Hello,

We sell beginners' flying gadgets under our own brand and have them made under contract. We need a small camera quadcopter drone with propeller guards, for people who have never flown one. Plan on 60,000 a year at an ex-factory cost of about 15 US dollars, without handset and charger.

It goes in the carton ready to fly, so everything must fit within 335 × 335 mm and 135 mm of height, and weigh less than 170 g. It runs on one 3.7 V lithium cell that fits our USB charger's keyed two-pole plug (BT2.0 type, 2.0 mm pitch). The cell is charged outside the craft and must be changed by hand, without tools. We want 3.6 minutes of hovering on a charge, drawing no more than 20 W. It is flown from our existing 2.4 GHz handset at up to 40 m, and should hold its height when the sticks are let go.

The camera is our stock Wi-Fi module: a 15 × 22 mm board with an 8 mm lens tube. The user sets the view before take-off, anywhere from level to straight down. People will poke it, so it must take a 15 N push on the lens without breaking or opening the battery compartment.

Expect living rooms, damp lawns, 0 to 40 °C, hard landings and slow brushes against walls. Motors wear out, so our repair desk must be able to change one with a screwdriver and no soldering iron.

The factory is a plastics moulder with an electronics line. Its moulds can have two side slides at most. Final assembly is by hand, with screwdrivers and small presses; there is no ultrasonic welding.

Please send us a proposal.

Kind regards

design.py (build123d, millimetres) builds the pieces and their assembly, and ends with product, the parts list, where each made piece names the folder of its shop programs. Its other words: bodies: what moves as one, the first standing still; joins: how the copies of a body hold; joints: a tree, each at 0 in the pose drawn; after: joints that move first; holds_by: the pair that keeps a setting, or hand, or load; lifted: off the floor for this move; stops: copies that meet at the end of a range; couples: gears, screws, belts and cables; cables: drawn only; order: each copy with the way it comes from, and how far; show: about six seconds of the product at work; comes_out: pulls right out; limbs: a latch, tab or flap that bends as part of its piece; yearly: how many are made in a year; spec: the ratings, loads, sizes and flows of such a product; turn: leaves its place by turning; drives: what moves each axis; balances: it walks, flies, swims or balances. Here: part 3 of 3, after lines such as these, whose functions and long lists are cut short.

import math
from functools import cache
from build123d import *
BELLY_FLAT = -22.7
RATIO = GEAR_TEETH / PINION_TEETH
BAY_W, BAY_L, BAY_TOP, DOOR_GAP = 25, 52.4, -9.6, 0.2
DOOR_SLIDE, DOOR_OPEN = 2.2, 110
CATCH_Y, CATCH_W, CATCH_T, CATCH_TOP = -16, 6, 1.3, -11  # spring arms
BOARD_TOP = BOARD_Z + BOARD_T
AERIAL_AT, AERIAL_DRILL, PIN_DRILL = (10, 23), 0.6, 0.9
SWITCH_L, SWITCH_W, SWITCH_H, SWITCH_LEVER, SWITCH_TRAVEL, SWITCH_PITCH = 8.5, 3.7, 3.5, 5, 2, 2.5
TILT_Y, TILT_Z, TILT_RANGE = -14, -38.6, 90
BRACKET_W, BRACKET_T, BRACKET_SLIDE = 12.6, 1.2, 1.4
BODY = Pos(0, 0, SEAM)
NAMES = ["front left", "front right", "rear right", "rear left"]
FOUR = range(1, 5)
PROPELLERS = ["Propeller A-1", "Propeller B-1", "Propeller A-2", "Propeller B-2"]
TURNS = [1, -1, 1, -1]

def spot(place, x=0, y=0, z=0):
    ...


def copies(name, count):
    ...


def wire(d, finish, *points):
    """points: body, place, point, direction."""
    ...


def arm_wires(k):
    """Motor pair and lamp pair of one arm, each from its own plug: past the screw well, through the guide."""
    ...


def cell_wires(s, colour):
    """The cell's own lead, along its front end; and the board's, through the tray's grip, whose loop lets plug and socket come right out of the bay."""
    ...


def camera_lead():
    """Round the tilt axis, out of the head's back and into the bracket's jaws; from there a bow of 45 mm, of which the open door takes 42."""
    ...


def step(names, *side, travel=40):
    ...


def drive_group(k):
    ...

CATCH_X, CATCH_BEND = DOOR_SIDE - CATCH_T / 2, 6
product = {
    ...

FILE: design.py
    "limbs": [{"name": f"{n} catch", "of": "Battery door-1", "box": [[s * CATCH_X - 1.6, CATCH_Y - CATCH_W / 2 - 0.1, BELLY_FLAT + 2], [s * CATCH_X + 1.6, CATCH_Y + CATCH_W / 2 + 0.1, BAY_TOP]],
               "at": spot(BODY, s * CATCH_X, CATCH_Y, BELLY_FLAT + 2), "axis": [0, -s, 0], "range": [0, CATCH_BEND]} for n, s in (("left", -1), ("right", 1))],
    "stops": [{"joint": "camera tilt", "at": 0, "between": ["Camera front-1", "Camera bracket-1"]},
              {"joint": "camera tilt", "at": TILT_RANGE, "between": ["Camera back-1", "Camera bracket-1"]},
              *({"joint": "door.slide", "at": end, "between": ["Battery door-1", "Lower shell-1"]} for end in (0, DOOR_SLIDE)),
              {"joint": "door.turn", "at": 0, "between": ["Battery door-1", "Board tray-1"]},
              {"joint": "door.turn", "at": DOOR_OPEN, "between": ["Battery door-1", "Lower shell-1"]}],
    "couples": [{"follows": f"{n} motor", "drive": f"{n} rotor", "ratio": -RATIO, "between": [f"Pinion-{k}", f"Main gear-{k}"]} for k, n in zip(FOUR, NAMES)],
    # 0.77 mN m an ampere at the motor, 1.4 A steady and limited to 2.2 A, through 5.6 to 1 at 90 %. A rotor lifts 37 g at 4600 rpm and 4.6 mN m in hover.
    # With 0.57 ohm in a motor and its leads and 0.07 ohm in the supply, all four lift 55 g each at 5600 rpm on a full cell, and 45 g at 5100 rpm on 3.7 V.
    "drives": [{"joint": f"{n} rotor", "by": [f"Motor can-{k}", f"Motor shaft-{k}"], "rated": 0.005, "peak": 0.008, "speed": 33600, "brake": False} for k, n in zip(FOUR, NAMES)],
    "balances": True,
    # CELL, 3.7 V (3.2 to 4.2): 4.7 A in hover, at a duty of 83 %, and 8 A at full throttle; 80 % of the cell lasts 3.9 minutes.
    #   Cell with its protection, plug and socket (9 A, 15 A peak), 1.4 mm pair of AWG 22, J1 of the flight board.
    # VSW, the same behind the main MOSFET Q6, whose gate the slide switch SW1 pulls down; off, it cuts all drives.
    #   Motors, 1.3 A each in hover and 1.9 A at full throttle: low-side MOSFETs Q1 to Q4, arm plugs J2 to J5 (3 A), 0.8 mm pairs.
    #   Pin 1 of each arm plug is plus. Seen on the shaft's end, the motors of the A propellers (white plus, black minus) turn anticlockwise, those of the B propellers (red plus, blue minus) clockwise.
    #   U1 reads each motor's current through a shunt (R16 to R19) and its amplifier (U6 to U9, 0.4 V an ampere) in every pulse, and holds it to 2.2 A; a blocked rotor, which would draw 6 A, is cut after 0.2 s at that limit.
    #   Lamps, 10 mA each: MOSFET Q5, lamp plugs J7 to J10, 0.6 mm pairs.
    #   Camera, 0.3 A and a trigger line: resettable fuse F1, socket J6, a sheathed three-core lead of 1.4 mm.
    # +3V0, 40 mA from the regulator U5, which Q7 switches with Q6: controller U1, inertial sensor U2, barometer U3, radio U4, amplifiers U6 to U9.
    # The last wire is the radio's quarter-wave aerial, whose end is free.
    "cables": [
        *(w for k in range(4) for w in arm_wires(k)),
        *cell_wires(1, "red plastic"), *cell_wires(-1, "black plastic"),
        camera_lead(),
        wire(0.6, "grey plastic", ("frame", BODY, (*AERIAL_AT, BOARD_TOP), (0, 0, 1)), ("frame", BODY, (5, 24, 2), (-1, 0, 0.3)), ("frame", BODY, (-13, 26, 3), (-1, 0.2, 0))),
    ],
    "order": [
        {"put": ["Lower shell-1"]},
        step(copies("Lamp lens", 4), 0, 0, 1), step(copies("Lamp", 4), 0, 0, 1), step("Battery door-1", 0, 0, 1),
        {"group": "tray", "steps": [{"put": ["Board tray-1"]}, step("Cell pad-1", 0, 0, -1)]}, step("@tray", 0, 0, 1),
        {"group": "board", "steps": [{"put": ["Flight board-1"]}, step([*copies("Arm socket", 4), *copies("Lamp socket", 4)], 0, 0, 1),
                                     step(["Power switch-1", "Switch lever-1"], 0, 0, -1), step("Switch knob-1", 0, 0, -1),
                                     step("Camera socket-1", 0, 0, -1), step("Foam collar-1", 0, 0, 1), step("Barometer foam-1", 0, 0, 1)]},
        # The board comes tested, with its lead soldered on; the lead is pressed into the tray's grip, and its socket hangs over the bay
        step("@board", 0, 0, 1), step(copies("Board screw", 4), 0, 0, 1), step("Cell socket-1", 0, 0, 1),
        *(s for k in FOUR for s in (drive_group(k), step(f"@drive {k}", 0, 0, 1))),
        step([*copies("Arm plug", 4), *copies("Lamp plug", 4)], 0, 0, 1), step(copies("Motor cap", 4), 0, 0, 1), step("Upper shell-1", 0, 0, 1),
        step(copies("Shell screw", 8), 0, 0, -1), step(copies("Pod screw", 8), 0, 0, -1),
        # Each gear is raised on an anvil and finds its mesh freely; only then is the shaft pressed down into it
        step(copies("Main gear", 4), 0, 0, -1), step(copies("Spacer", 4), 0, 0, 1), step(copies("Rotor shaft", 4), 0, 0, 1),
        step(copies("Gear cover", 4), 0, 0, -1), step(copies("Cover screw", 4), 0, 0, -1),
        step(copies("Guard", 4), 0, 0, 1), step(copies("Guard screw", 4), 0, 0, 1), step(PROPELLERS, 0, 0, 1), step(copies("Propeller screw", 4), 0, 0, 1),
        step(copies("Skid", 2), 0, 0, -1, travel=10), step(copies("Skid screw", 4), 0, 0, -1),
        # The cell goes in before the camera, with the door swung open for it
        step(["Cell-1", "Cell plug-1"], 0, 0, -1),
        {"group": "camera", "steps": [
            {"put": ["Camera back-1"]},
            {"group": "pivot", "steps": [{"put": ["Camera bracket-1"]}, step("Friction ring-1", 1, 0, 0, travel=10), step("Friction ring-2", -1, 0, 0, travel=10)]},
            {"put": ["@pivot"], "path": [[0, -0.6, 0], [0, -12, 4.5], [0, 0, 20]]}, step("Side barrel-1", 0, -1, 0),
            {"group": "face", "steps": [{"put": ["Camera front-1"]}, step("Lens ring-1", 0, -1, 0), step(["Camera module-1", "Camera optic-1"], 0, 1, 0)]},
            step("@face", 0, -1, 0), step(copies("Camera screw", 2), 0, 1, 0)]},
        {"put": ["@camera"], "path": [[0, -BRACKET_SLIDE, 0], [0, 0, -15]]},
        step("Camera plug-1", 0, 0, -1, travel=20),
    ],
    "show": [
        {"move": {"power": SWITCH_TRAVEL}, "seconds": 0.3}, {"light": True, "seconds": 0.4},
        *({"move": {**{f"{n} rotor": turn * angle for n, turn in zip(NAMES, TURNS)}, "camera tilt": tilt}, "seconds": 1.8, "steady": True}
          for angle, tilt in ((720, 0), (2160, 75), (3600, 0))),
    ],
    "spec": {"grams": 145, "size": [301, 301, 120], "volts": 3.7, "watts": 20, "run_hours": 0.06},
}
